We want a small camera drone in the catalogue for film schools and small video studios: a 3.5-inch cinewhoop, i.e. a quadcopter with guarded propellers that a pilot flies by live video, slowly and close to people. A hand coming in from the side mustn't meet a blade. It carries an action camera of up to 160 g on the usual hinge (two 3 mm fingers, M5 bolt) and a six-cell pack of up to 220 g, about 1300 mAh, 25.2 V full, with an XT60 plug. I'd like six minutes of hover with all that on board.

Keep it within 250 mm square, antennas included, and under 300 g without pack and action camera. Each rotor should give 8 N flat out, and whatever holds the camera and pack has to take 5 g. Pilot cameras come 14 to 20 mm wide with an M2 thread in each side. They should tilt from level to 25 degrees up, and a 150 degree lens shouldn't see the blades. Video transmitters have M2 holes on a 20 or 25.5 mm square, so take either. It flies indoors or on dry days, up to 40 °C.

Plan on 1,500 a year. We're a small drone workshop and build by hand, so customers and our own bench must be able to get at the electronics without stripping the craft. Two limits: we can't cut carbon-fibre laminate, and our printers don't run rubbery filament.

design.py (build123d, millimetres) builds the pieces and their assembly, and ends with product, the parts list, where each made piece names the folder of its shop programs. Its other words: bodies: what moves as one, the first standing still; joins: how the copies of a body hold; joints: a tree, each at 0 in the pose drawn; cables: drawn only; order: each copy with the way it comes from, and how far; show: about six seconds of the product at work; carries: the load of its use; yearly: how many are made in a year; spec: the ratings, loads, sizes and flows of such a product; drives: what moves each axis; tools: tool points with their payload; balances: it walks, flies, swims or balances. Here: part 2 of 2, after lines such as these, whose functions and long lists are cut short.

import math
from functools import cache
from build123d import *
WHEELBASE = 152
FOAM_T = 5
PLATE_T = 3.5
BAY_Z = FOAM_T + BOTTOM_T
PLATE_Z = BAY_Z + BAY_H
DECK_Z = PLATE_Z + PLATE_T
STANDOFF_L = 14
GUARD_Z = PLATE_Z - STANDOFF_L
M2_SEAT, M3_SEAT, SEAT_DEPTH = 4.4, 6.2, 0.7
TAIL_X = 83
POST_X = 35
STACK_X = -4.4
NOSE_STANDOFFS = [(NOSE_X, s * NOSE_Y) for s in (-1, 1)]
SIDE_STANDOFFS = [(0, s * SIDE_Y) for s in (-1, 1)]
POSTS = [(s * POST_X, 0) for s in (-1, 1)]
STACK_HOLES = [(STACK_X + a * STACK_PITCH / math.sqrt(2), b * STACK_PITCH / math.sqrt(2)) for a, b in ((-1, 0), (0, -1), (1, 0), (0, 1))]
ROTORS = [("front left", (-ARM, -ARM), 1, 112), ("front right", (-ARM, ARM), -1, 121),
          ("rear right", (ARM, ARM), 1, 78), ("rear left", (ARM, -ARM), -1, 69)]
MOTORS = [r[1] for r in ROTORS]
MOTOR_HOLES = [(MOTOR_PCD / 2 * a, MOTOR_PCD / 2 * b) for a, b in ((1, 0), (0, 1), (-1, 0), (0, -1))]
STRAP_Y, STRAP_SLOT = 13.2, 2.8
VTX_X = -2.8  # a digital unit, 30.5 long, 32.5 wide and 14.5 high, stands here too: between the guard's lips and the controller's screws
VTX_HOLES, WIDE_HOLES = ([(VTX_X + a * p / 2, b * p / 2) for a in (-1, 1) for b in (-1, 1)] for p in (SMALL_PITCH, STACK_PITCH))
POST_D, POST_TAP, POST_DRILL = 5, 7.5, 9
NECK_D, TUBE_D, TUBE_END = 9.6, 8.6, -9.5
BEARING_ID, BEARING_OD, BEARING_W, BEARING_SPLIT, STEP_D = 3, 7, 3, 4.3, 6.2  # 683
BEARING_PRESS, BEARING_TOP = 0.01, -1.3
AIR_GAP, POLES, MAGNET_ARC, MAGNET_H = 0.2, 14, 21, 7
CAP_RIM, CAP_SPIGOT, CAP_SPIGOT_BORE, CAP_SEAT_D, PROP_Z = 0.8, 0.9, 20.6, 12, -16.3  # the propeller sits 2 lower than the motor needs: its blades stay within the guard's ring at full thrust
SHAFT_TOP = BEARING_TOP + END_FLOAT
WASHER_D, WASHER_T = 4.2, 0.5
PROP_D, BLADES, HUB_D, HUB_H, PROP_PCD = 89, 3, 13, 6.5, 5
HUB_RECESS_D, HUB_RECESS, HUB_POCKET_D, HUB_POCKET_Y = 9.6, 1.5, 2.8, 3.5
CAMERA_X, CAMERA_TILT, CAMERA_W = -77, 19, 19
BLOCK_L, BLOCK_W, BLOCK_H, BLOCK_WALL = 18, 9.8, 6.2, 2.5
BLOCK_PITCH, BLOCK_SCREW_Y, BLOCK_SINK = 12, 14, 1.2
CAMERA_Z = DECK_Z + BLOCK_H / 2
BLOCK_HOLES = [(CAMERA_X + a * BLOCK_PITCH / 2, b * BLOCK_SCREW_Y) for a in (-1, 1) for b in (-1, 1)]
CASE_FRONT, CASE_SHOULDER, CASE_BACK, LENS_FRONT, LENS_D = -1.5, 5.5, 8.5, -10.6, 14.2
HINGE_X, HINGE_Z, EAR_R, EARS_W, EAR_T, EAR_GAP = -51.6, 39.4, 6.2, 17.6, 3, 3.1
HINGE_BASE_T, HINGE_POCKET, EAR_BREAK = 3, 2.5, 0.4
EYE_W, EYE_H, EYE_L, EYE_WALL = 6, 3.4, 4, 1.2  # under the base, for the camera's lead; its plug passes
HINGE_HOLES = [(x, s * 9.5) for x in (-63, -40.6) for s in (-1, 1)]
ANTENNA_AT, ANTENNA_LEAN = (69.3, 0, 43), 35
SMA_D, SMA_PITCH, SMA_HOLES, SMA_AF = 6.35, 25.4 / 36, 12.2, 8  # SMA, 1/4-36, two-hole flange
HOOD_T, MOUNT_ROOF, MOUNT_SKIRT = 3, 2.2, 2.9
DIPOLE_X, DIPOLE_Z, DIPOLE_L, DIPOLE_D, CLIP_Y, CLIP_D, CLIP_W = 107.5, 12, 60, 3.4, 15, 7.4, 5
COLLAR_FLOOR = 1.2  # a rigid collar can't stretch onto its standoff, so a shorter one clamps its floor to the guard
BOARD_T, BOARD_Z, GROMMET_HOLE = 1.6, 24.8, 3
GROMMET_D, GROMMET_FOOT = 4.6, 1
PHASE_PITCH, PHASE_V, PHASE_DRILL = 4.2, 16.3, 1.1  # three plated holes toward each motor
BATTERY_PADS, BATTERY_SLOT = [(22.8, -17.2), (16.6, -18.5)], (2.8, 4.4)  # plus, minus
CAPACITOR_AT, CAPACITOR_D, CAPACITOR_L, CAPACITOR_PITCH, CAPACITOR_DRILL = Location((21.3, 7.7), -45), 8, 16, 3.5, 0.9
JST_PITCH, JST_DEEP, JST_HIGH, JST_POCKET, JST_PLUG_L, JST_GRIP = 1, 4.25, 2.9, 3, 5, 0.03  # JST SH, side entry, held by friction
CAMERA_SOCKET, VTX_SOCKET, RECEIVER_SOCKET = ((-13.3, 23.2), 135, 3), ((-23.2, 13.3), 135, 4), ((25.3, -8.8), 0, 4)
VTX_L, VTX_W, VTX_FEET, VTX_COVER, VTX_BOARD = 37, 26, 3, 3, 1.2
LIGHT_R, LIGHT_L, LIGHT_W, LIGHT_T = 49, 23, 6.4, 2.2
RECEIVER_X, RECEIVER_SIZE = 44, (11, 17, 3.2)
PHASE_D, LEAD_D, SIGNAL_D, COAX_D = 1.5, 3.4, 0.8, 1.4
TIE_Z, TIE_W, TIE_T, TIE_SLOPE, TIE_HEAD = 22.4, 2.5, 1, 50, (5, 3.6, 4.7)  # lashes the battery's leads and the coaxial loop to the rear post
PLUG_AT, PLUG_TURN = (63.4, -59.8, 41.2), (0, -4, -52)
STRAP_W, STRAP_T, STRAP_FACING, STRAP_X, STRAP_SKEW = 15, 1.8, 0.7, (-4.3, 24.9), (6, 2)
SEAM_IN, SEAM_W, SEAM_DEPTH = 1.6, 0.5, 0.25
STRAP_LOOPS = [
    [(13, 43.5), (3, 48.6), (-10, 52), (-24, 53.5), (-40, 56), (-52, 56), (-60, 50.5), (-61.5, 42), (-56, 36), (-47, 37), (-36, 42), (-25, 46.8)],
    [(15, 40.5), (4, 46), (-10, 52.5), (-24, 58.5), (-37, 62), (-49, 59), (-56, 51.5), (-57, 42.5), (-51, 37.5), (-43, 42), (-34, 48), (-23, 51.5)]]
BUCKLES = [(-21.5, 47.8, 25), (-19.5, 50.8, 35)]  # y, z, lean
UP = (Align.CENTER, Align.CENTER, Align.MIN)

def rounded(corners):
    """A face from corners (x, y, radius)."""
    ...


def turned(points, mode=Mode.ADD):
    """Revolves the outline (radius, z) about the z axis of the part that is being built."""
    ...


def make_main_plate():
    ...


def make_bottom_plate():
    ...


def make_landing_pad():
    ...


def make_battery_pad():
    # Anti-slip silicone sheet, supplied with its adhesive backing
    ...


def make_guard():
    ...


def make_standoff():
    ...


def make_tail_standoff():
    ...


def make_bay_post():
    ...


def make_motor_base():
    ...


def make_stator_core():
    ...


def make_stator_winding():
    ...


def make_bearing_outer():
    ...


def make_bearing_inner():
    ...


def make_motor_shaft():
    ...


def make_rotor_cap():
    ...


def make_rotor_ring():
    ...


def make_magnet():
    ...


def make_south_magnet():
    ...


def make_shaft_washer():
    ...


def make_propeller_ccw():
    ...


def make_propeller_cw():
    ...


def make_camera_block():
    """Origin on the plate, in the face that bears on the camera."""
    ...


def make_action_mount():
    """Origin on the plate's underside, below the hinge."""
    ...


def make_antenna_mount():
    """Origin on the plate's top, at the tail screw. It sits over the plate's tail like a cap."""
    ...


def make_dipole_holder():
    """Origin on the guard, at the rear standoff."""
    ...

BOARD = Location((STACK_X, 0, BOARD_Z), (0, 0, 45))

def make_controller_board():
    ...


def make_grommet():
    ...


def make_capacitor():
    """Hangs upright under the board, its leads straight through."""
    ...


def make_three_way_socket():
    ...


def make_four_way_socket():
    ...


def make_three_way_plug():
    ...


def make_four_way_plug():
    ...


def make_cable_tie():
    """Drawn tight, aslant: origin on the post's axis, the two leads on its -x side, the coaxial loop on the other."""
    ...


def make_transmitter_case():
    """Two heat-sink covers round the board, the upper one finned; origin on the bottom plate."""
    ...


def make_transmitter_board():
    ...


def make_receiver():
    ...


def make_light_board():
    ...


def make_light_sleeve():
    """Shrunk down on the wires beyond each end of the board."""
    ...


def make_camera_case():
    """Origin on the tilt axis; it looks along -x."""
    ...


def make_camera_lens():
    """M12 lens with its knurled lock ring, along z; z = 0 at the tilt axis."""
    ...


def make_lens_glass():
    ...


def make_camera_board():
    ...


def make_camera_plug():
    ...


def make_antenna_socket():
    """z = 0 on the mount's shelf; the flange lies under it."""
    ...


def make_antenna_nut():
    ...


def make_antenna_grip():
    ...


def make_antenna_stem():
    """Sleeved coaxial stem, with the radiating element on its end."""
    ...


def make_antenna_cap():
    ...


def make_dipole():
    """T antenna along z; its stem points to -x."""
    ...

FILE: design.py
def plug_tongues():
    """The body reaches back into the shroud on both flat sides."""
    with BuildPart() as tongues:
        with BuildSketch(Plane.XY.offset(3.2), Plane.XY.offset(-4.1)):
            with Locations((15.8, 0)):
                Circle(7)
            Rectangle(20, 20, mode=Mode.INTERSECT)
        extrude(amount=0.9)
    return tongues.part


@cache
def make_plug_shroud():
    """Grey cover over the solder cups of the XT60; the leads come from -x."""
    with BuildPart() as shroud:
        for x, width, height in ((0, 14, 7.4), (10, 15.6, 8.2)):
            with BuildSketch(Plane.YZ.offset(x)):
                RectangleRounded(width, height, 2.4)
        loft()
        with Locations((4.5, 0, 0)), GridLocations(2, 0, 3, 1):
            Box(0.8, 8, 8.3)
        with BuildSketch(Plane.YZ):
            with GridLocations(7.2, 0, 2, 1):
                Circle(2.3)
        extrude(amount=10, mode=Mode.SUBTRACT)
        with BuildSketch(Plane.YZ):
            SlotOverall(12.4, 5.6)
        extrude(amount=0.8, mode=Mode.SUBTRACT)
        add(plug_tongues(), mode=Mode.SUBTRACT)
    return shroud.part


def xt60_outline(grow):
    """XT60: plus is the square side, at +y; minus is the chamfered side."""
    w, h = 7.8 + grow, 4.1 + grow
    return rounded([(w, h, 0.6), (2.6 - w, h, 1.5), (-w, 1.5, 1.5), (-w, -1.5, 1.5), (2.6 - w, -h, 1.5), (w, -h, 0.6)])


@cache
def make_plug_body():
    with BuildPart() as body:
        extrude(Plane.YZ.offset(10) * xt60_outline(0.4), 1.2)
        extrude(Plane.YZ.offset(11.2) * xt60_outline(0), 12.3)
        extrude(Plane.YZ.offset(15.5) * xt60_outline(-0.8), 8, mode=Mode.SUBTRACT)
        add(plug_tongues())
        with BuildSketch(Plane.XY.offset(3.9)):  # sunk panel
            with Locations((13.2, 1.6)):
                RectangleRounded(2.8, 10, 0.5)
        extrude(amount=1, mode=Mode.SUBTRACT)
        with BuildSketch(Plane.YZ):
            with GridLocations(7.2, 0, 2, 1):
                Circle(1.75)
        extrude(amount=16, mode=Mode.SUBTRACT)
    return body.part


@cache
def make_plug_pin():
    with BuildPart() as pin:
        turned([(0, 6), (2.1, 6), (2.1, 10), (1.75, 10), (1.75, 22.5, 1), (0, 22.5)])
    return pin.part


def strap_plan(k, off, width):
    """A band along a strap, seen from above."""
    line = [(STRAP_X[k] + off + dx, y) for dx, y in ((0, 30), (0, -16), (STRAP_SKEW[k], -70))]
    return rounded([(x - width / 2, y, 0) for x, y in line] + [(x + width / 2, y, 0) for x, y in reversed(line)])


def strap(k):
    """A strap as it stands empty: round the plate's spine, through its buckle and back on itself."""
    loop, (buckle_y, buckle_z, _) = STRAP_LOOPS[k], BUCKLES[k]
    under, x = PLATE_Z - STRAP_T / 2, STRAP_X[k]
    with BuildLine(Plane.YZ) as spine:
        FilletPolyline((STRAP_Y, DECK_Z + 1), (STRAP_Y, under), (-STRAP_Y, under), (-STRAP_Y, DECK_Z + 1), radius=1.4)
        Spline((STRAP_Y, DECK_Z + 1), (loop[0][0] - 2.5, loop[0][1] - 0.5), loop[1], tangents=((0, 1), (loop[2][0] - loop[0][0], loop[2][1] - loop[0][1])))
        Spline(*loop[1:], (buckle_y + 2.5, buckle_z - 0.8), (-STRAP_Y - 1.2, buckle_z - 6.5), (-STRAP_Y, DECK_Z + 1), tangents=((loop[2][0] - loop[0][0], loop[2][1] - loop[0][1]), (0, -1)))
    middle = Wire(spine.edges())
    with BuildPart() as band:
        facing, outer, inner = (Face(middle.offset_2d(d)) for d in (STRAP_T / 2, STRAP_T / 2 - STRAP_FACING, -STRAP_T / 2))
        extrude(facing - inner, 2 * STRAP_X[1] + STRAP_W, both=True)
        with BuildPart(mode=Mode.SUBTRACT):  # the smooth facing stops at the strap's rounded end
            extrude(Face(middle.offset_2d(STRAP_T)) - outer, 2 * STRAP_X[1] + STRAP_W, both=True)
            with BuildSketch(Plane.XZ):
                with Locations((x, PLATE_Z + 0.5)):
                    Rectangle(STRAP_W + 2, loop[0][1] + 1 - PLATE_Z, align=(Align.CENTER, Align.MIN))
                with Locations((x, loop[0][1] + 6)):
                    RectangleRounded(STRAP_W + 0.2, 16, 5, mode=Mode.SUBTRACT)
            extrude(amount=-2 * STRAP_Y, mode=Mode.INTERSECT)
        extrude(strap_plan(k, 0, STRAP_W), 80, mode=Mode.INTERSECT)
        with BuildPart(mode=Mode.SUBTRACT):  # the facing is stitched on along both edges
            extrude(Face(middle.offset_2d(STRAP_T)) - Face(middle.offset_2d(STRAP_T / 2 - SEAM_DEPTH)), 2 * STRAP_X[1] + STRAP_W, both=True)
            extrude([strap_plan(k, s * (STRAP_W / 2 - SEAM_IN), SEAM_W) for s in (-1, 1)], 80, mode=Mode.INTERSECT)
    return band.part


@cache
def make_front_strap():
    return strap(0)


@cache
def make_rear_strap():
    return strap(1)


@cache
def make_buckle():
    with BuildPart() as buckle:
        with BuildLine() as loop:
            FilletPolyline(*[(a * (STRAP_W / 2 + 1.4), b * 2.9) for a, b in ((-1, -1), (1, -1), (1, 1), (-1, 1))], radius=2, close=True)
        path = loop.wire()
        sweep(Face(Wire.make_circle(0.8, Plane(path @ 0, z_dir=path % 0))), path)
    return buckle.part


# ================================================================ Standard parts
@cache
def cap_screw(d, length):
    """ISO 4762."""
    head, key = {2: (3.8, 1.5)}[d]
    with BuildPart() as screw:
        turned([(0, -length), (d / 2 - 0.2, -length), (d / 2, 0.2 - length), (d / 2, 0), (head / 2, 0), (head / 2, d - 0.2), (head / 2 - 0.2, d), (0, d)])
        with BuildSketch(Plane.XY.offset(d)):
            RegularPolygon(key / 2, 6, major_radius=False)
        extrude(amount=-0.55 * d, mode=Mode.SUBTRACT)
    return screw.part


@cache
def button_screw(d, length):
    """ISO 7380."""
    head, high, key = {3: (5.7, 1.65, 2), 5: (9.5, 2.75, 3)}[d]
    with BuildPart() as screw:
        with BuildSketch(Plane.XZ):
            with BuildLine():
                Polyline((0.45 * d, high), (0, high), (0, -length), (d / 2 - 0.3, -length), (d / 2, 0.3 - length), (d / 2, 0), (head / 2, 0), (head / 2, 0.15 * high))
                RadiusArc((head / 2, 0.15 * high), (0.45 * d, high), -0.6 * head)
            make_face()
        revolve(axis=Axis.Z)
        with BuildSketch(Plane.XY.offset(high)):
            RegularPolygon(key / 2, 6, major_radius=False)
        extrude(amount=-0.65 * high, mode=Mode.SUBTRACT)
    return screw.part


@cache
def hex_nut(d, flats, high, insert=0):
    """ISO 4035, or ISO 10511 with its nylon insert on top."""
    with BuildPart() as nut:
        with BuildSketch():
            RegularPolygon(flats / 2, 6, major_radius=False)
        extrude(amount=high)
        if insert:
            with Locations((0, 0, high)):
                Cone(0.475 * flats, 0.4 * flats, insert, align=UP)
        Hole(d / 2)
    return nut.part


# ================================================================ Places
FLIP = Rot(180, 0, 0)
STATORS = [Pos(x, y, PLATE_Z) for x, y in MOTORS]
BELLS = [Location((x, y, PLATE_Z), (0, 0, angle)) for _, (x, y), _, angle in ROTORS]
BEARINGS = [Pos(0, 0, BEARING_TOP - BEARING_W), Pos(0, 0, TUBE_END)]
ARMS = [Rot(0, 0, math.degrees(math.atan2(y, x))) for x, y in MOTORS]  # x runs out along the strut
CAMERA = Location((CAMERA_X, 0, CAMERA_Z), (0, CAMERA_TILT, 0))
ANTENNA = Location(ANTENNA_AT, (0, ANTENNA_LEAN, 0))
PLUG = Pos(*PLUG_AT) * Rot(0, 0, PLUG_TURN[2]) * Rot(*PLUG_TURN[:2], 0)
DIPOLE = Location((DIPOLE_X, 0, DIPOLE_Z), (90, 0, -35))
SOCKETS = [BOARD * Location((*mouth, 0), (0, 0, facing)) for mouth, facing, _ in (CAMERA_SOCKET, VTX_SOCKET, RECEIVER_SOCKET)]
TIE = Location((POST_X, 0, TIE_Z), (0, 0, 45))
SUNK_Z = DECK_Z - SEAT_DEPTH

if __name__ == "__main__":
    lock_nut = FLIP * hex_nut(2, 4, 1.6, 0.6)
    assembly = Compound(children=[
        Pos(0, 0, PLATE_Z) * make_main_plate(),  # Main plate-1
        Pos(0, 0, FOAM_T) * make_bottom_plate(),  # Bottom plate-1
        Pos(VTX_X, 0, 0) * make_landing_pad(),  # Landing pad-1
        Pos(0, 0, DECK_Z) * make_battery_pad(),  # Battery pad-1
        Pos(0, 0, GUARD_Z) * make_guard(),  # Guard-1
        *[Pos(x, y, GUARD_Z) * make_standoff() for x, y in NOSE_STANDOFFS + SIDE_STANDOFFS],  # Standoff
        Pos(TAIL_X, 0, GUARD_Z + COLLAR_FLOOR) * make_tail_standoff(),  # Tail standoff-1
        *[Pos(x, y, BAY_Z) * make_bay_post() for x, y in POSTS],  # Bay post
        *[Pos(x, y, DECK_Z) * button_screw(3, 8) for x, y in NOSE_STANDOFFS],  # Frame screw
        *[Pos(x, y, SUNK_Z) * button_screw(3, 8) for x, y in SIDE_STANDOFFS + POSTS],  # Frame screw
        *[Pos(x, y, FOAM_T) * FLIP * button_screw(3, 8) for x, y in POSTS],  # Frame screw
        Pos(TAIL_X, 0, DECK_Z + MOUNT_ROOF) * button_screw(3, 10),  # Tail screw-1
        *[Pos(x, y, BAY_Z) * FLIP * button_screw(3, 16) for x, y in NOSE_STANDOFFS + [(TAIL_X, 0)]],  # Guard screw
        *[Pos(x, y, FOAM_T) * FLIP * button_screw(3, 16) for x, y in SIDE_STANDOFFS],  # Guard screw
        *[at * make_motor_base() for at in STATORS],  # Motor base
        *[at * make_stator_core() for at in STATORS],  # Stator core
        *[at * make_stator_winding() for at in STATORS],  # Stator winding
        *[at * seat * make_bearing_outer() for at in STATORS for seat in BEARINGS],  # Bearing outer ring
        *[at * seat * make_bearing_inner() for at in BELLS for seat in BEARINGS],  # Bearing inner ring
        *[at * make_motor_shaft() for at in BELLS],  # Motor shaft
        *[at * make_rotor_cap() for at in BELLS],  # Rotor cap
        *[at * make_rotor_ring() for at in BELLS],  # Rotor ring
        *[at * Rot(0, 0, k * 360 / POLES) * make_magnet() for at in BELLS for k in range(0, POLES, 2)],  # Magnet
        *[at * Rot(0, 0, k * 360 / POLES) * make_south_magnet() for at in BELLS for k in range(1, POLES, 2)],  # South magnet
        *[at * Pos(0, 0, SHAFT_TOP) * make_shaft_washer() for at in BELLS],  # Shaft washer
        *[at * Pos(0, 0, SHAFT_TOP + WASHER_T) * cap_screw(2, 4) for at in BELLS],  # Shaft screw
        *[at * Pos(x, y, PLATE_T) * cap_screw(2, 6) for at in STATORS for x, y in MOTOR_HOLES],  # Motor screw
        *[at * Pos(0, 0, PROP_Z) * make_propeller_ccw() for at in BELLS[0::2]],  # Propeller CCW
        *[at * Pos(0, 0, PROP_Z) * make_propeller_cw() for at in BELLS[1::2]],  # Propeller CW
        *[at * Pos(s * PROP_PCD / 2, 0, PROP_Z - HUB_H + HUB_RECESS) * FLIP * cap_screw(2, 8) for at in BELLS for s in (-1, 1)],  # Propeller screw
        *[Pos(CAMERA_X, 0, DECK_Z) * Rot(0, 0, a) * Pos(0, CAMERA_W / 2) * make_camera_block() for a in (180, 0)],  # Camera block
        *[Pos(x, y, DECK_Z + BLOCK_H - BLOCK_SINK) * cap_screw(2, 12) for x, y in BLOCK_HOLES],  # Block screw
        *[Pos(x, y, PLATE_Z) * lock_nut for x, y in BLOCK_HOLES],  # Nut
        CAMERA * make_camera_case(),  # Camera case-1
        CAMERA * Rot(0, -90, 0) * make_camera_lens(),  # Camera lens-1
        CAMERA * Rot(0, -90, 0) * make_lens_glass(),  # Lens glass-1
        CAMERA * make_camera_board(),  # Camera board-1
        CAMERA * make_camera_plug(),  # Camera plug-1
        *[CAMERA * Rot(a, 0, 0) * Pos(0, 0, CAMERA_W / 2 + BLOCK_WALL) * cap_screw(2, 5) for a in (90, -90)],  # Pivot screw
        Pos(HINGE_X, 0, PLATE_Z) * make_action_mount(),  # Action mount-1
        *[Pos(x, y, SUNK_Z) * cap_screw(2, 10) for x, y in HINGE_HOLES],  # Mount screw
        *[Pos(x, y, PLATE_Z - HINGE_BASE_T) * lock_nut for x, y in HINGE_HOLES],  # Nut

        Location((HINGE_X, EARS_W / 2 - HINGE_POCKET, HINGE_Z), (-90, 0, 0)) * button_screw(5, 16),  # Hinge bolt-1
        Location((HINGE_X, HINGE_POCKET - EARS_W / 2, HINGE_Z), (90, 0, 30)) * hex_nut(5, 8, 2.5),  # Hinge nut-1
        BOARD * make_controller_board(),  # Controller board-1
        *[Pos(x, y, BOARD_Z) * make_grommet() for x, y in STACK_HOLES],  # Grommet
        *[Pos(x, y, SUNK_Z) * cap_screw(2, 12) for x, y in STACK_HOLES],  # Board screw
        *[Pos(x, y, BOARD_Z - GROMMET_FOOT) * lock_nut for x, y in STACK_HOLES],  # Nut
        BOARD * CAPACITOR_AT * make_capacitor(),  # Capacitor-1
        SOCKETS[0] * make_three_way_socket(),  # Three-way socket-1
        SOCKETS[0] * make_three_way_plug(),  # Three-way plug-1
        *[at * make_four_way_socket() for at in SOCKETS[1:]],  # Four-way socket
        *[at * make_four_way_plug() for at in SOCKETS[1:]],  # Four-way plug
        TIE * make_cable_tie(),  # Cable tie-1
        Pos(VTX_X, 0, BAY_Z) * make_transmitter_case(),  # Transmitter case-1
        Pos(VTX_X, 0, BAY_Z) * make_transmitter_board(),  # Transmitter board-1
        *[Pos(x, y, FOAM_T) * FLIP * cap_screw(2, 6) for x, y in VTX_HOLES],  # Transmitter screw
        Pos(RECEIVER_X, 0, PLATE_Z) * make_receiver(),  # Receiver-1
        *[arm * Pos(LIGHT_R, 0, PLATE_Z) * make_light_board() for arm in ARMS],  # Light board
        *[arm * Pos(LIGHT_R, 0, PLATE_Z) * make_light_sleeve() for arm in ARMS],  # Light sleeve
        Pos(TAIL_X, 0, DECK_Z) * make_antenna_mount(),  # Antenna mount-1
        ANTENNA * make_antenna_socket(),  # Antenna socket-1
        *[ANTENNA * Pos(s * SMA_HOLES / 2, 0) * cap_screw(2, 5) for s in (-1, 1)],  # Socket screw
        ANTENNA * make_antenna_nut(),  # Antenna nut-1
        ANTENNA * make_antenna_grip(),  # Antenna grip-1
        ANTENNA * make_antenna_stem(),  # Antenna stem-1
        ANTENNA * make_antenna_cap(),  # Antenna cap-1
        Pos(TAIL_X, 0, GUARD_Z) * make_dipole_holder(),  # Dipole holder-1
        DIPOLE * make_dipole(),  # Receiver dipole-1
        PLUG * make_plug_shroud(),  # Plug shroud-1
        PLUG * make_plug_body(),  # Plug body-1
        *[PLUG * Pos(0, s * 3.6) * Rot(0, 90, 0) * make_plug_pin() for s in (1, -1)],  # Plug pin
        Pos(0, 0, 0) * make_front_strap(),  # Front strap-1
        Pos(0, 0, 0) * make_rear_strap(),  # Rear strap-1
        *[Location((x, y, z), (90 + lean, 0, 0)) * make_buckle() for x, (y, z, lean) in zip(STRAP_X, BUCKLES)],  # Buckle
    ])

# ================================================================ Product
def copies(name, first, count=1):
    return [f"{name}-{k}" for k in range(first, first + count)]


def made(folder, material, finish, **more):
    return {"folder": folder, "material": material, "finish": finish, **more}


def bought(name, material, finish, grams, **more):
    return {"bought": name, "material": material, "finish": finish, "grams": grams, **more}


def thread(male, d, pitch, start, end):
    return {"male": male, "d": d, "pitch": pitch, "from": list(start), "to": list(end)}


def put(names, way=None, travel=25):
    return {"put": [names] if isinstance(names, str) else names, **({"from": list(way), "travel": travel} if way else {})}


def wire(d, finish, points, at=Location(), start="frame"):
    """A cable from the body start along the frame; each direction is that of the neighbouring points."""
    spots = [p if isinstance(p, Vector) else (at * Pos(*p)).position for p in points]
    ways = [(b - a).normalized() for a, b in zip(spots[:1] + spots, spots[1:] + spots[-1:])]
    return {"d": d, "finish": finish, "through": [["frame" if k else start, [round(v, 2) for v in p], [round(v, 3) for v in w]] for k, (p, w) in enumerate(zip(spots, ways))]}


def on(place, x, y, z):
    return (place * Pos(x, y, z)).position


ABOVE, BELOW, LEFT, RIGHT = (0, 0, 1), (0, 0, -1), (0, -1, 0), (0, 1, 0)
MAST = tuple(ANTENNA.z_axis.direction)
MOUTHS, PLUG_IN = [tuple(at.x_axis.direction) for at in SOCKETS], JST_POCKET + 0.5
STATOR_UNIT = "wound stator 2006 of a brushless motor, 12 slots, 2150 KV, 25 V 20 A"
CAMERA_UNIT = "FPV camera 19 mm, 1000 TVL, 5 to 36 V 0.6 W"
VTX_UNIT = "video transmitter 5.8 GHz 1.6 W, 7 to 36 V, in finned covers"
ANTENNA_UNIT = "circularly polarised antenna 5.8 GHz, SMA plug"
LIGHT_UNIT = "LED motor-wire board 23 x 6, 25 V 0.3 W, in a clear sleeve"
PLUG_UNIT = "XT60H battery plug, male, 60 A"
STRAP_UNIT = "hook-and-loop battery strap 15 x 230 with buckle"
DARK_STEEL = "#5a5049 steel"

pieces = {
    "Main plate": made("main_plate", "phenolic laminate", "#2d2d2f plastic"),  # each strut bears "Hands off until the rotors stop" on top, in white print that is not drawn
    "Bottom plate": made("bottom_plate", "phenolic laminate", "#2d2d2f plastic"),
    "Landing pad": made("landing_pad", "foam", "black foam"),
    "Battery pad": made("battery_pad", "silicone", "#aab1b8 rubber"),
    "Guard": made("guard", "PC", "clear"),
    "Standoff": made("standoff", "aluminium 7075-T6", "#4a4d50 anodised", threads=[thread(False, 3, 0.5, (0, 0, 0), (0, 0, STANDOFF_L))]),
    "Tail standoff": made("tail_standoff", "aluminium 7075-T6", "#4a4d50 anodised", threads=[thread(False, 3, 0.5, (0, 0, 0), (0, 0, STANDOFF_L - COLLAR_FLOOR))]),
    "Bay post": made("bay_post", "aluminium 7075-T6", "#4a4d50 anodised"),
    "Motor base": made("motor_base", "aluminium 6061-T6", "#303032 anodised"),
    "Motor shaft": made("motor_shaft", "stainless steel 420", "stainless steel"),
    "Rotor cap": made("rotor_cap", "aluminium 7075-T6", "#303032 anodised"),
    "Rotor ring": made("rotor_ring", "mild steel S235", "nickel"),
    "Shaft washer": made("shaft_washer", "brass C360", "brass"),
    "Propeller CCW": made("propeller_ccw", "PC", "#756c67 clear plastic"),
    "Propeller CW": made("propeller_cw", "PC", "#756c67 clear plastic"),
    "Camera block": made("camera_block", "PETG", "black plastic"),
    "Action mount": made("action_mount", "PETG", "black plastic"),
    "Antenna mount": made("antenna_mount", "PETG", "black plastic"),
    "Dipole holder": made("dipole_holder", "PETG", "black plastic"),
    "Controller board": made("controller_board", "FR4", "black plastic"),
    "Stator core": bought(STATOR_UNIT, "electrical steel", "#6f9a55 paint", 5.2),
    "Stator winding": bought(STATOR_UNIT, "copper", "copper", 3.2),
    "Magnet": bought("arc magnet N52H 7 x 4 x 1, north pole inward", "neodymium", "nickel", 0.21),
    "South magnet": bought("arc magnet N52H 7 x 4 x 1, south pole inward", "neodymium", "nickel", 0.21),
    "Bearing outer ring": {"bought": "BEARING 683"},
    "Bearing inner ring": {"bought": "BEARING 683"},  # held in the outer ring by balls that are not drawn
    # The guard's screws clamp plastic and are set to 0.12 N m. They, like all that go into tapped metal, have a dry thread-locking patch
    "Frame screw": {"bought": "ISO7380 M3x8", "finish": "nickel"},
    "Tail screw": {"bought": "ISO7380 M3x10", "finish": "nickel"},
    "Guard screw": {"bought": "ISO7380 M3x16", "finish": "nickel"},
    "Hinge bolt": {"bought": "ISO7380 M5x16", "finish": "blackened steel"},
    "Hinge nut": {"bought": "ISO4035 M5", "finish": "blackened steel"},
    "Nut": {"bought": "ISO10511 M2", "finish": "nickel"},
    **{f"{name} screw": {"bought": f"ISO4762 M2x{length}", "finish": DARK_STEEL} for name, length in (
        ("Shaft", 4), ("Motor", 6), ("Propeller", 8), ("Block", 12), ("Pivot", 5), ("Mount", 10), ("Board", 12), ("Transmitter", 6), ("Socket", 5))},
    "Grommet": bought("damping grommet M2 for flight controllers", "silicone", "#e06a28 rubber", 0.1),
    "Capacitor": bought("polymer electrolytic capacitor 470 uF 35 V, low ESR, 8 x 16", "aluminium", "black plastic", 1.3),
    "Three-way socket": bought("socket JST SM03B-SRSS-TB", "PA6", "white plastic", 0.06),
    "Four-way socket": bought("socket JST SM04B-SRSS-TB", "PA6", "white plastic", 0.08),
    "Three-way plug": bought("plug JST SHR-03V-S-B, crimped on its lead", "PA6", "white plastic", 0.04),
    "Four-way plug": bought("plug JST SHR-04V-S-B, crimped on its lead", "PA6", "white plastic", 0.05),
    "Cable tie": bought("cable tie 2.5 x 100, nylon, 80 N", "PA6", "black plastic", 0.2, flexible=True),
    "Camera case": bought(CAMERA_UNIT, "aluminium", "#d9d9dc paint", 3, threads=[thread(False, 2, 0.4, (0, s * CAMERA_W / 2, 0), (0, s * (CAMERA_W / 2 - 3.1), 0)) for s in (-1, 1)]),
    "Camera lens": bought(CAMERA_UNIT, "aluminium", "black plastic", 3.8),
    "Lens glass": bought(CAMERA_UNIT, "glass", "#10201e plastic", 0.3),
    "Camera board": bought(CAMERA_UNIT, "FR4", "#26221c plastic", 1.4),
    "Camera plug": bought(CAMERA_UNIT, "PA6", "white plastic", 0.2),
    "Transmitter case": bought(VTX_UNIT, "aluminium", "#c8401c anodised", 9.5, threads=[
        thread(False, 2, 0.4, (x - VTX_X, y, 0), (x - VTX_X, y, VTX_FEET + 2)) for x, y in VTX_HOLES]),
    "Transmitter board": bought(VTX_UNIT, "FR4", "black plastic", 4.5),
    "Receiver": bought("radio receiver 2.4 GHz, 5 V 0.3 W, in heat-shrink sleeve", "FR4", "black plastic", 1.2),
    "Receiver dipole": bought("T dipole antenna 2.4 GHz with coaxial lead", "PVC", "black plastic", 1.4),
    "Light board": bought(LIGHT_UNIT, "FR4", "#3a3530 plastic", 0.5),
    "Light sleeve": bought(LIGHT_UNIT, "PET", "clear", 0.1),
    "Antenna socket": bought("SMA socket with two-hole flange, on a coaxial pigtail", "brass", "gold", 3.2, threads=[
        thread(True, SMA_D, SMA_PITCH, (0, 0, 7.5), (0, 0, 1)), *[thread(False, 2, 0.4, (s * SMA_HOLES / 2, 0, -HOOD_T), (s * SMA_HOLES / 2, 0, -HOOD_T - 1.7)) for s in (-1, 1)]]),
    "Antenna nut": bought(ANTENNA_UNIT, "brass", "gold", 2.2, threads=[thread(False, SMA_D, SMA_PITCH, (0, 0, 2.4), (0, 0, 7.5))]),
    "Antenna grip": bought(ANTENNA_UNIT, "ABS", "black plastic", 0.6),
    "Antenna stem": bought(ANTENNA_UNIT, "copper", "black plastic", 4.2),
    "Antenna cap": bought(ANTENNA_UNIT, "PC", "#f02a14 plastic", 1.2),
    "Plug shroud": bought(PLUG_UNIT, "PA6", "#68696b plastic", 0.9),
    "Plug body": bought(PLUG_UNIT, "PA6", "#5e5f61 plastic", 1.1),
    "Plug pin": bought(PLUG_UNIT, "brass", "gold", 1.1),
    "Front strap": bought(STRAP_UNIT, "fabric", "black fabric", 4),
    "Rear strap": bought(STRAP_UNIT, "fabric", "black fabric", 4),
    "Buckle": bought(STRAP_UNIT, "steel", DARK_STEEL, 0.9),
}

bodies, joints, drives, joins, motor_steps = {"frame": []}, [], [], [], []
for k, (name, (x, y), sense, _) in enumerate(ROTORS):
    n, rotor = k + 1, f"{name} rotor"
    base, core, winding, shaft, cap, ring, washer, screw = (f"{p}-{n}" for p in (
        "Motor base", "Stator core", "Stator winding", "Motor shaft", "Rotor cap", "Rotor ring", "Shaft washer", "Shaft screw"))
    outer, inner = (copies(f"Bearing {side} ring", 2 * k + 1, 2) for side in ("outer", "inner"))
    north, south = (copies(kind, POLES // 2 * k + 1, POLES // 2) for kind in ("Magnet", "South magnet"))
    magnets = north + south
    bodies[rotor] = [shaft, cap, ring, washer, screw, *inner, *magnets, f"Propeller {'CCW' if sense > 0 else 'CW'}-{k // 2 + 1}", *copies("Propeller screw", 2 * k + 1, 2)]
    joints.append({"name": rotor, "type": "hinge", "on": "frame", "moves": rotor, "at": [x, y, PLATE_Z + TUBE_END / 2], "axis": [0, 0, sense]})
    # 4.4 mN m an amp: 14 A lasting, 20 A peak; up to 36,000 rpm and 8 N of thrust. Two screws 5 apart drive the propeller.
    drives.append({"joint": rotor, "by": [core, ring], "rated": 0.06, "peak": 0.09, "speed": 216000})
    joins += [[core, base, "glue"], [shaft, cap, "press"], [ring, cap, "glue"], *[[o, base, "press"] for o in outer],
              *[[m, ring, "glue"] for m in magnets],
              [f"Light sleeve-{n}", "Main plate-1", "glue"]]  # double-sided tape
    motor_steps += [
        # Once its glue has set, each bell is spun and trimmed to G6.3 (0.02 g mm) with dabs of epoxy putty inside the cap; the putty is not drawn
        {"group": f"bell {n}", "steps": [put(cap), put(shaft, ABOVE), put(ring, ABOVE), put(north, ABOVE), put(south, ABOVE)]},
        {"group": f"motor {n}", "steps": [put(base), put([outer[0], inner[0]], ABOVE), put([outer[1], inner[1]], BELOW), put([core, winding], BELOW),
                                          put(f"@bell {n}", BELOW), put(washer, ABOVE), put(screw, ABOVE)]}]

CAMERA_PARTS = ["Camera case-1", "Camera lens-1", "Lens glass-1", "Camera board-1", "Camera plug-1"]
BOARD_SOCKETS, BOARD_PLUGS = ([f"Three-way {part}-1", *copies(f"Four-way {part}", 1, 2)] for part in ("socket", "plug"))  # camera, transmitter, receiver
bodies["camera"] = CAMERA_PARTS + copies("Pivot screw", 1, 2)
joints.append({"name": "camera tilt", "type": "hinge", "on": "frame", "moves": "camera", "at": [CAMERA_X, 0, CAMERA_Z], "axis": [0, 1, 0],
               "range": [-CAMERA_TILT, 30 - CAMERA_TILT], "holds_by": ["Camera block-1", "Camera case-1"]})
joins += [["Battery pad-1", "Main plate-1", "glue"], ["Landing pad-1", "Bottom plate-1", "glue"],  # their own adhesive backing
          ["Receiver-1", "Main plate-1", "glue"],  # double-sided tape
          ["Capacitor-1", "Controller board-1", "solder"], ["Capacitor-1", "Controller board-1", "glue"],  # bedded in silicone, against the rotors' shaking
          *[[s, "Controller board-1", "solder"] for s in BOARD_SOCKETS], *[[p, s, "press"] for p, s in zip(BOARD_PLUGS, BOARD_SOCKETS)],
          ["Cable tie-1", "Bay post-2", "tie"], ["Hinge nut-1", "Action mount-1", "press"], ["Receiver dipole-1", "Dipole holder-1", "snap"],
          *[[g, "Controller board-1", "snap"] for g in copies("Grommet", 1, 4)],
          *[[s, "Main plate-1", "tie"] for s in ("Front strap-1", "Rear strap-1")]]  # looped round the spine and closed by hook and loop

order = [
    *motor_steps,
    {"group": "camera", "steps": [put(CAMERA_PARTS), put("Camera block-1", LEFT), put("Camera block-2", RIGHT), put("Pivot screw-1", LEFT), put("Pivot screw-2", RIGHT)]},
    {"group": "controller", "steps": [put("Controller board-1"), put(BOARD_SOCKETS, BELOW), put(copies("Grommet", 1, 4), BELOW), put("Capacitor-1", BELOW)]},
    {"group": "tail", "steps": [put("Antenna mount-1"), put("Antenna socket-1", [-v for v in MAST]), put(copies("Socket screw", 1, 2), MAST)]},
    {"group": "belly", "steps": [put("Bottom plate-1"), put(["Transmitter case-1", "Transmitter board-1"], ABOVE), put(copies("Transmitter screw", 1, 4), BELOW)]},
    put("Main plate-1"),
    *[put(f"@motor {n}", BELOW) for n in range(1, 5)],
    put(copies("Motor screw", 1, 16), ABOVE),
    *[put([f"Light board-{n}", f"Light sleeve-{n}"], BELOW) for n in range(1, 5)],
    put("Action mount-1", BELOW), put(copies("Nut", 5, 4), BELOW), put(copies("Mount screw", 1, 4), ABOVE),
    put("Hinge nut-1", LEFT, 12), put("Hinge bolt-1", RIGHT),
    put("@camera", ABOVE), put(copies("Block screw", 1, 4), ABOVE), put(copies("Nut", 1, 4), BELOW),
    put("Receiver-1", BELOW), put("Battery pad-1", ABOVE), put(copies("Board screw", 1, 4), ABOVE),
    {"put": ["Front strap-1", "Buckle-1"], "in_place": "threaded"}, {"put": ["Rear strap-1", "Buckle-2"], "in_place": "threaded"},
    put("@controller", BELOW), put(copies("Nut", 9, 4), BELOW),
    # The motors' wires and the battery's leads, which go down through the rear left window, are soldered now, on the board's open underside.
    put(["Plug shroud-1", "Plug body-1", "Plug pin-1", "Plug pin-2"], ABOVE),
    put(BOARD_PLUGS[0], MOUTHS[0], PLUG_IN), put(BOARD_PLUGS[2], MOUTHS[2], PLUG_IN),
    put("@tail", ABOVE),
    put(copies("Standoff", 1, 4) + ["Tail standoff-1"], BELOW), put(copies("Bay post", 1, 2), BELOW), put(copies("Frame screw", 1, 6), ABOVE), put("Tail screw-1", ABOVE),
    put("Dipole holder-1", BELOW), put("Receiver dipole-1", BELOW),
    put("Guard-1", BELOW), put(copies("Guard screw", 1, 3), BELOW),
    # The coaxial lead is plugged in while the belly hangs under the guard; its slack is then looped and tied.
    put("@belly", BELOW), put(copies("Guard screw", 4, 2) + copies("Frame screw", 7, 2), BELOW), put("Landing pad-1", BELOW),
    put(BOARD_PLUGS[1], MOUTHS[1], PLUG_IN), {"put": ["Cable tie-1"], "in_place": "tied"},
    put(["Antenna nut-1", "Antenna grip-1", "Antenna stem-1", "Antenna cap-1"], MAST),
    put(copies("Propeller CCW", 1, 2) + copies("Propeller CW", 1, 2), BELOW), put(copies("Propeller screw", 1, 8), BELOW),
]

# Rails
#   Battery: 6S lithium polymer, 22.2 V (25.2 V full), 7 A in a laden hover, 56 A with all motors at 14 A, 80 A for 3 s by the controller's limit; XT60 plug, two 14 AWG leads
#     soldered into plated slots at J1 and tied to the rear post; 470 uF and a 33 V surge clamp across it; a 0.25 milliohm shunt in the return.
#     No fuse or switch: pulling the plug isolates.
#   10 V, 0.1 A: linear regulator from the battery, for the four gate drivers.
#   5 V, 1 A: step-down converter from the battery, for the camera, the receiver and the buzzer pads.
#   3.3 V, 0.5 A: linear regulator from 5 V or from USB, each through a diode of its own, for the processors, the gyro, the on-screen display and the log memory.
# Loads and inputs
#   Each motor: a bridge of six 40 V transistors with gate resistors (M1 to M4), 20 A peak; three 22 AWG wires by way of the light board on its strut,
#     soldered into plated holes, since no plug of this size carries 20 A.
#     No brake and no encoder: the speed controller reads the rotor's place from the open phase and cuts a stalled motor.
#   Camera: 5 V, ground and video, three wires through the action mount's eye to the three-way socket, with slack for the tilt.
#   Video transmitter: battery, ground, control and video, four wires to the front four-way socket; coaxial pigtail to the SMA socket, with a service loop.
# The on-screen display writes the battery's voltage, current and used charge, and all warnings.
#   Receiver: 5 V, ground and a serial pair, four wires to the rear four-way socket; coaxial lead to the dipole. The radio's arming switch and its failsafe stop the motors.
#   Gyro and accelerometer: on the board, by SPI.
#   No signal lead is long enough to reach a blade.
cables = []
RED, BLACK, YELLOW, WHITE = "#e0281e plastic", "black rubber", "#d8b020 plastic", "white plastic"
LIGHT_Z, EYE_Z = PLATE_Z - LIGHT_T / 2, PLATE_Z - HINGE_BASE_T - EYE_H / 2
SOCKET_Z = BAY_Z + VTX_FEET + VTX_COVER + VTX_BOARD + 0.75
for arm, run in zip(ARMS, (4, 5.5, 10, 7)):  # run: so far the wires lie along the board
    for s in (-1, 0, 1):
        x, y, z = on(arm.inverse() * Pos(STACK_X, 0, BOARD_Z) * arm, PHASE_V, PHASE_PITCH * s, -PHASE_D / 2)
        start = LIGHT_R - LIGHT_L / 2
        spots = [(start, LIGHT_Z), (start - 3, LIGHT_Z - 0.6), (start - 9, z + 1.2), (x + run, z), (x, z)]
        cables.append(wire(PHASE_D, BLACK, [(WHEELBASE / 2 - 7.5, PHASE_D * s, PLATE_Z - 2.7), (WHEELBASE / 2 - 11, PHASE_D * s, PLATE_Z - 1.6), (LIGHT_R + LIGHT_L / 2, 1.6 * s, LIGHT_Z)], arm))
        cables.append(wire(PHASE_D, BLACK, [(along, 1.6 * s + (y - 1.6 * s) * ((start - along) / (start - x)) ** 1.5, high) for along, high in spots], arm))
LEAD_X, LOOP_R = -(POST_D + LEAD_D) / 2, 4.8
LOOP = [on(TIE * Pos((POST_D + COAX_D) / 2 + LOOP_R, 0, COAX_D * (0.5 - k / 8)) * Rot(0, 0, -45 * k), -LOOP_R, 0, 0) for k in range(9)]  # one turn, twice through the tie
cables += [
    wire(LEAD_D, RED, [on(BOARD, *BATTERY_PADS[0], -LEAD_D / 2), (27.4, 0.9, 22.6), on(TIE, LEAD_X, 0, 0), (35.5, -8.6, 22.8), (36.9, -15.6, 25.4), (37.5, -21.5, 30.5),
                       (40.6, -27, 35), (46.4, -33.4, 38.8), (54, -42.5, 40.4), on(PLUG, -3, 3.6, 0), on(PLUG, 6, 3.6, 0)]),
    wire(LEAD_D, BLACK, [on(BOARD, *BATTERY_PADS[1], -LEAD_D / 2), (25.6, -2.7, 22.7), on(TIE, LEAD_X - LEAD_D, 0, 0), (32.2, -9.5, 22.4), (33.6, -16, 24.2), (34.6, -24, 30),
                         (39.5, -33, 36.4), (50, -46.5, 39.8), on(PLUG, -3, -3.6, 0), on(PLUG, 6, -3.6, 0)]),
    wire(COAX_D, BLACK, [on(ANTENNA, 0, 0, -9), (59.5, 0, 29.5), (53, 0, 25.6), (46, -0.2, 24.2), (41, 0.4, 23.5), *LOOP, (34, 5.4, 21), (29, 6.8, 18.8), (22.5, 6.7, 15.9), (VTX_X + VTX_L / 2, 6.5, SOCKET_Z)]),
    wire(1.1, BLACK, [(RECEIVER_X + RECEIVER_SIZE[0] / 2, -5, PLATE_Z - 1.6), (55, -6, 27.6), (65, -12, 26.5), (80, -10, 23.5), (92, -3.5, 21.5), on(DIPOLE, -12, 0, 0), on(DIPOLE, -8, 0, 0)]),
]


def contact(socket, ways, k, out=0):
    """Where the wire of pin k + 1 leaves its plug. Pin 1, the supply, lies on the socket's +y side."""
    return on(socket, JST_PLUG_L - JST_POCKET + out, ((ways - 1) / 2 - k) * JST_PITCH, -JST_HIGH / 2)


for k, finish in enumerate((RED, BLACK, YELLOW)):
    y = k - 1
    cables.append(wire(SIGNAL_D, finish, [on(CAMERA, CASE_BACK + 2, y, 5.4), (-66.9, y, 33.4), (-66.8, y, 28.8), (-66.4, y, 24.8), (-63.6, y, 22.2), (-59.6, y, 22.4), (-55.6, y, 24.4),
                                          (HINGE_X, y, EYE_Z), (-45.5, y + 0.8, 24.6), (-40.5 - y / 2, y + 3.8, 23), contact(SOCKETS[0], 3, k, 2.5), contact(SOCKETS[0], 3, k)], start="camera"))
for k, finish in enumerate((RED, BLACK, BLACK, BLACK)):
    y = k - 1.5
    cables.append(wire(SIGNAL_D, finish, [(VTX_X - VTX_L / 2, y - 4, SOCKET_Z), (-25, y - 4.3, 15.5), (-29.5, y - 5.3, 16.7), (-33.6, y - 6.3, 17.6), (-35.6, y - 6.8, 20), (-34.8, y - 7, 22.4),
                                          contact(SOCKETS[1], 4, k)]))
for k, finish in enumerate((RED, BLACK, WHITE, YELLOW)):
    y = 3 - k
    cables.append(wire(SIGNAL_D, finish, [(RECEIVER_X - RECEIVER_SIZE[0] / 2, 4.8 + y, PLATE_Z - 2.2), (35, 6.6 + y, 27.2), (30.5, 10.6 + 1.2 * y, 25.2), (26.4, 13.2 + 1.2 * y, 23.8),
                                          contact(SOCKETS[2], 4, k, 1.6), contact(SOCKETS[2], 4, k)]))

product = {
    "name": "3.5-inch cinewhoop FPV quadcopter",
    "yearly": 1500,
    "pieces": pieces,
    "bodies": bodies,
    "joins": joins,
    "joints": joints,
    "drives": drives,
    # The action camera is not part of the craft; its two fingers fill the hinge's gaps and swing on the bolt, so this hinge is no joint here
    "tools": [{"on": "Action mount-1", "at": [HINGE_X, 0, HINGE_Z], "payload_kg": 0.16}],
    "balances": True,
    "cables": cables,
    "order": order,
    "carries": [{"on": ["Battery pad-1"], "newtons": 2.2}],
    "show": [{"move": {"camera tilt": -CAMERA_TILT}, "seconds": 0.8}, {"move": {"camera tilt": 30 - CAMERA_TILT}, "seconds": 1},
             {"move": {d["joint"]: 2880 for d in drives}, "seconds": 4.2, "steady": True}],
    "spec": {"grams": 275, "volts": 25.2, "size": [None, 213, None],
             "loads": [{"on": "Motor base-1", "newtons": 8, "way": list(ABOVE)}, {"on": "Motor base-3", "newtons": 8, "way": list(ABOVE)},  # full thrust
                       {"on": "Action mount-1", "newtons": 8, "way": list(BELOW)}, {"on": "Battery pad-1", "newtons": 11, "way": list(BELOW)}]},  # camera and battery at 5 g
}
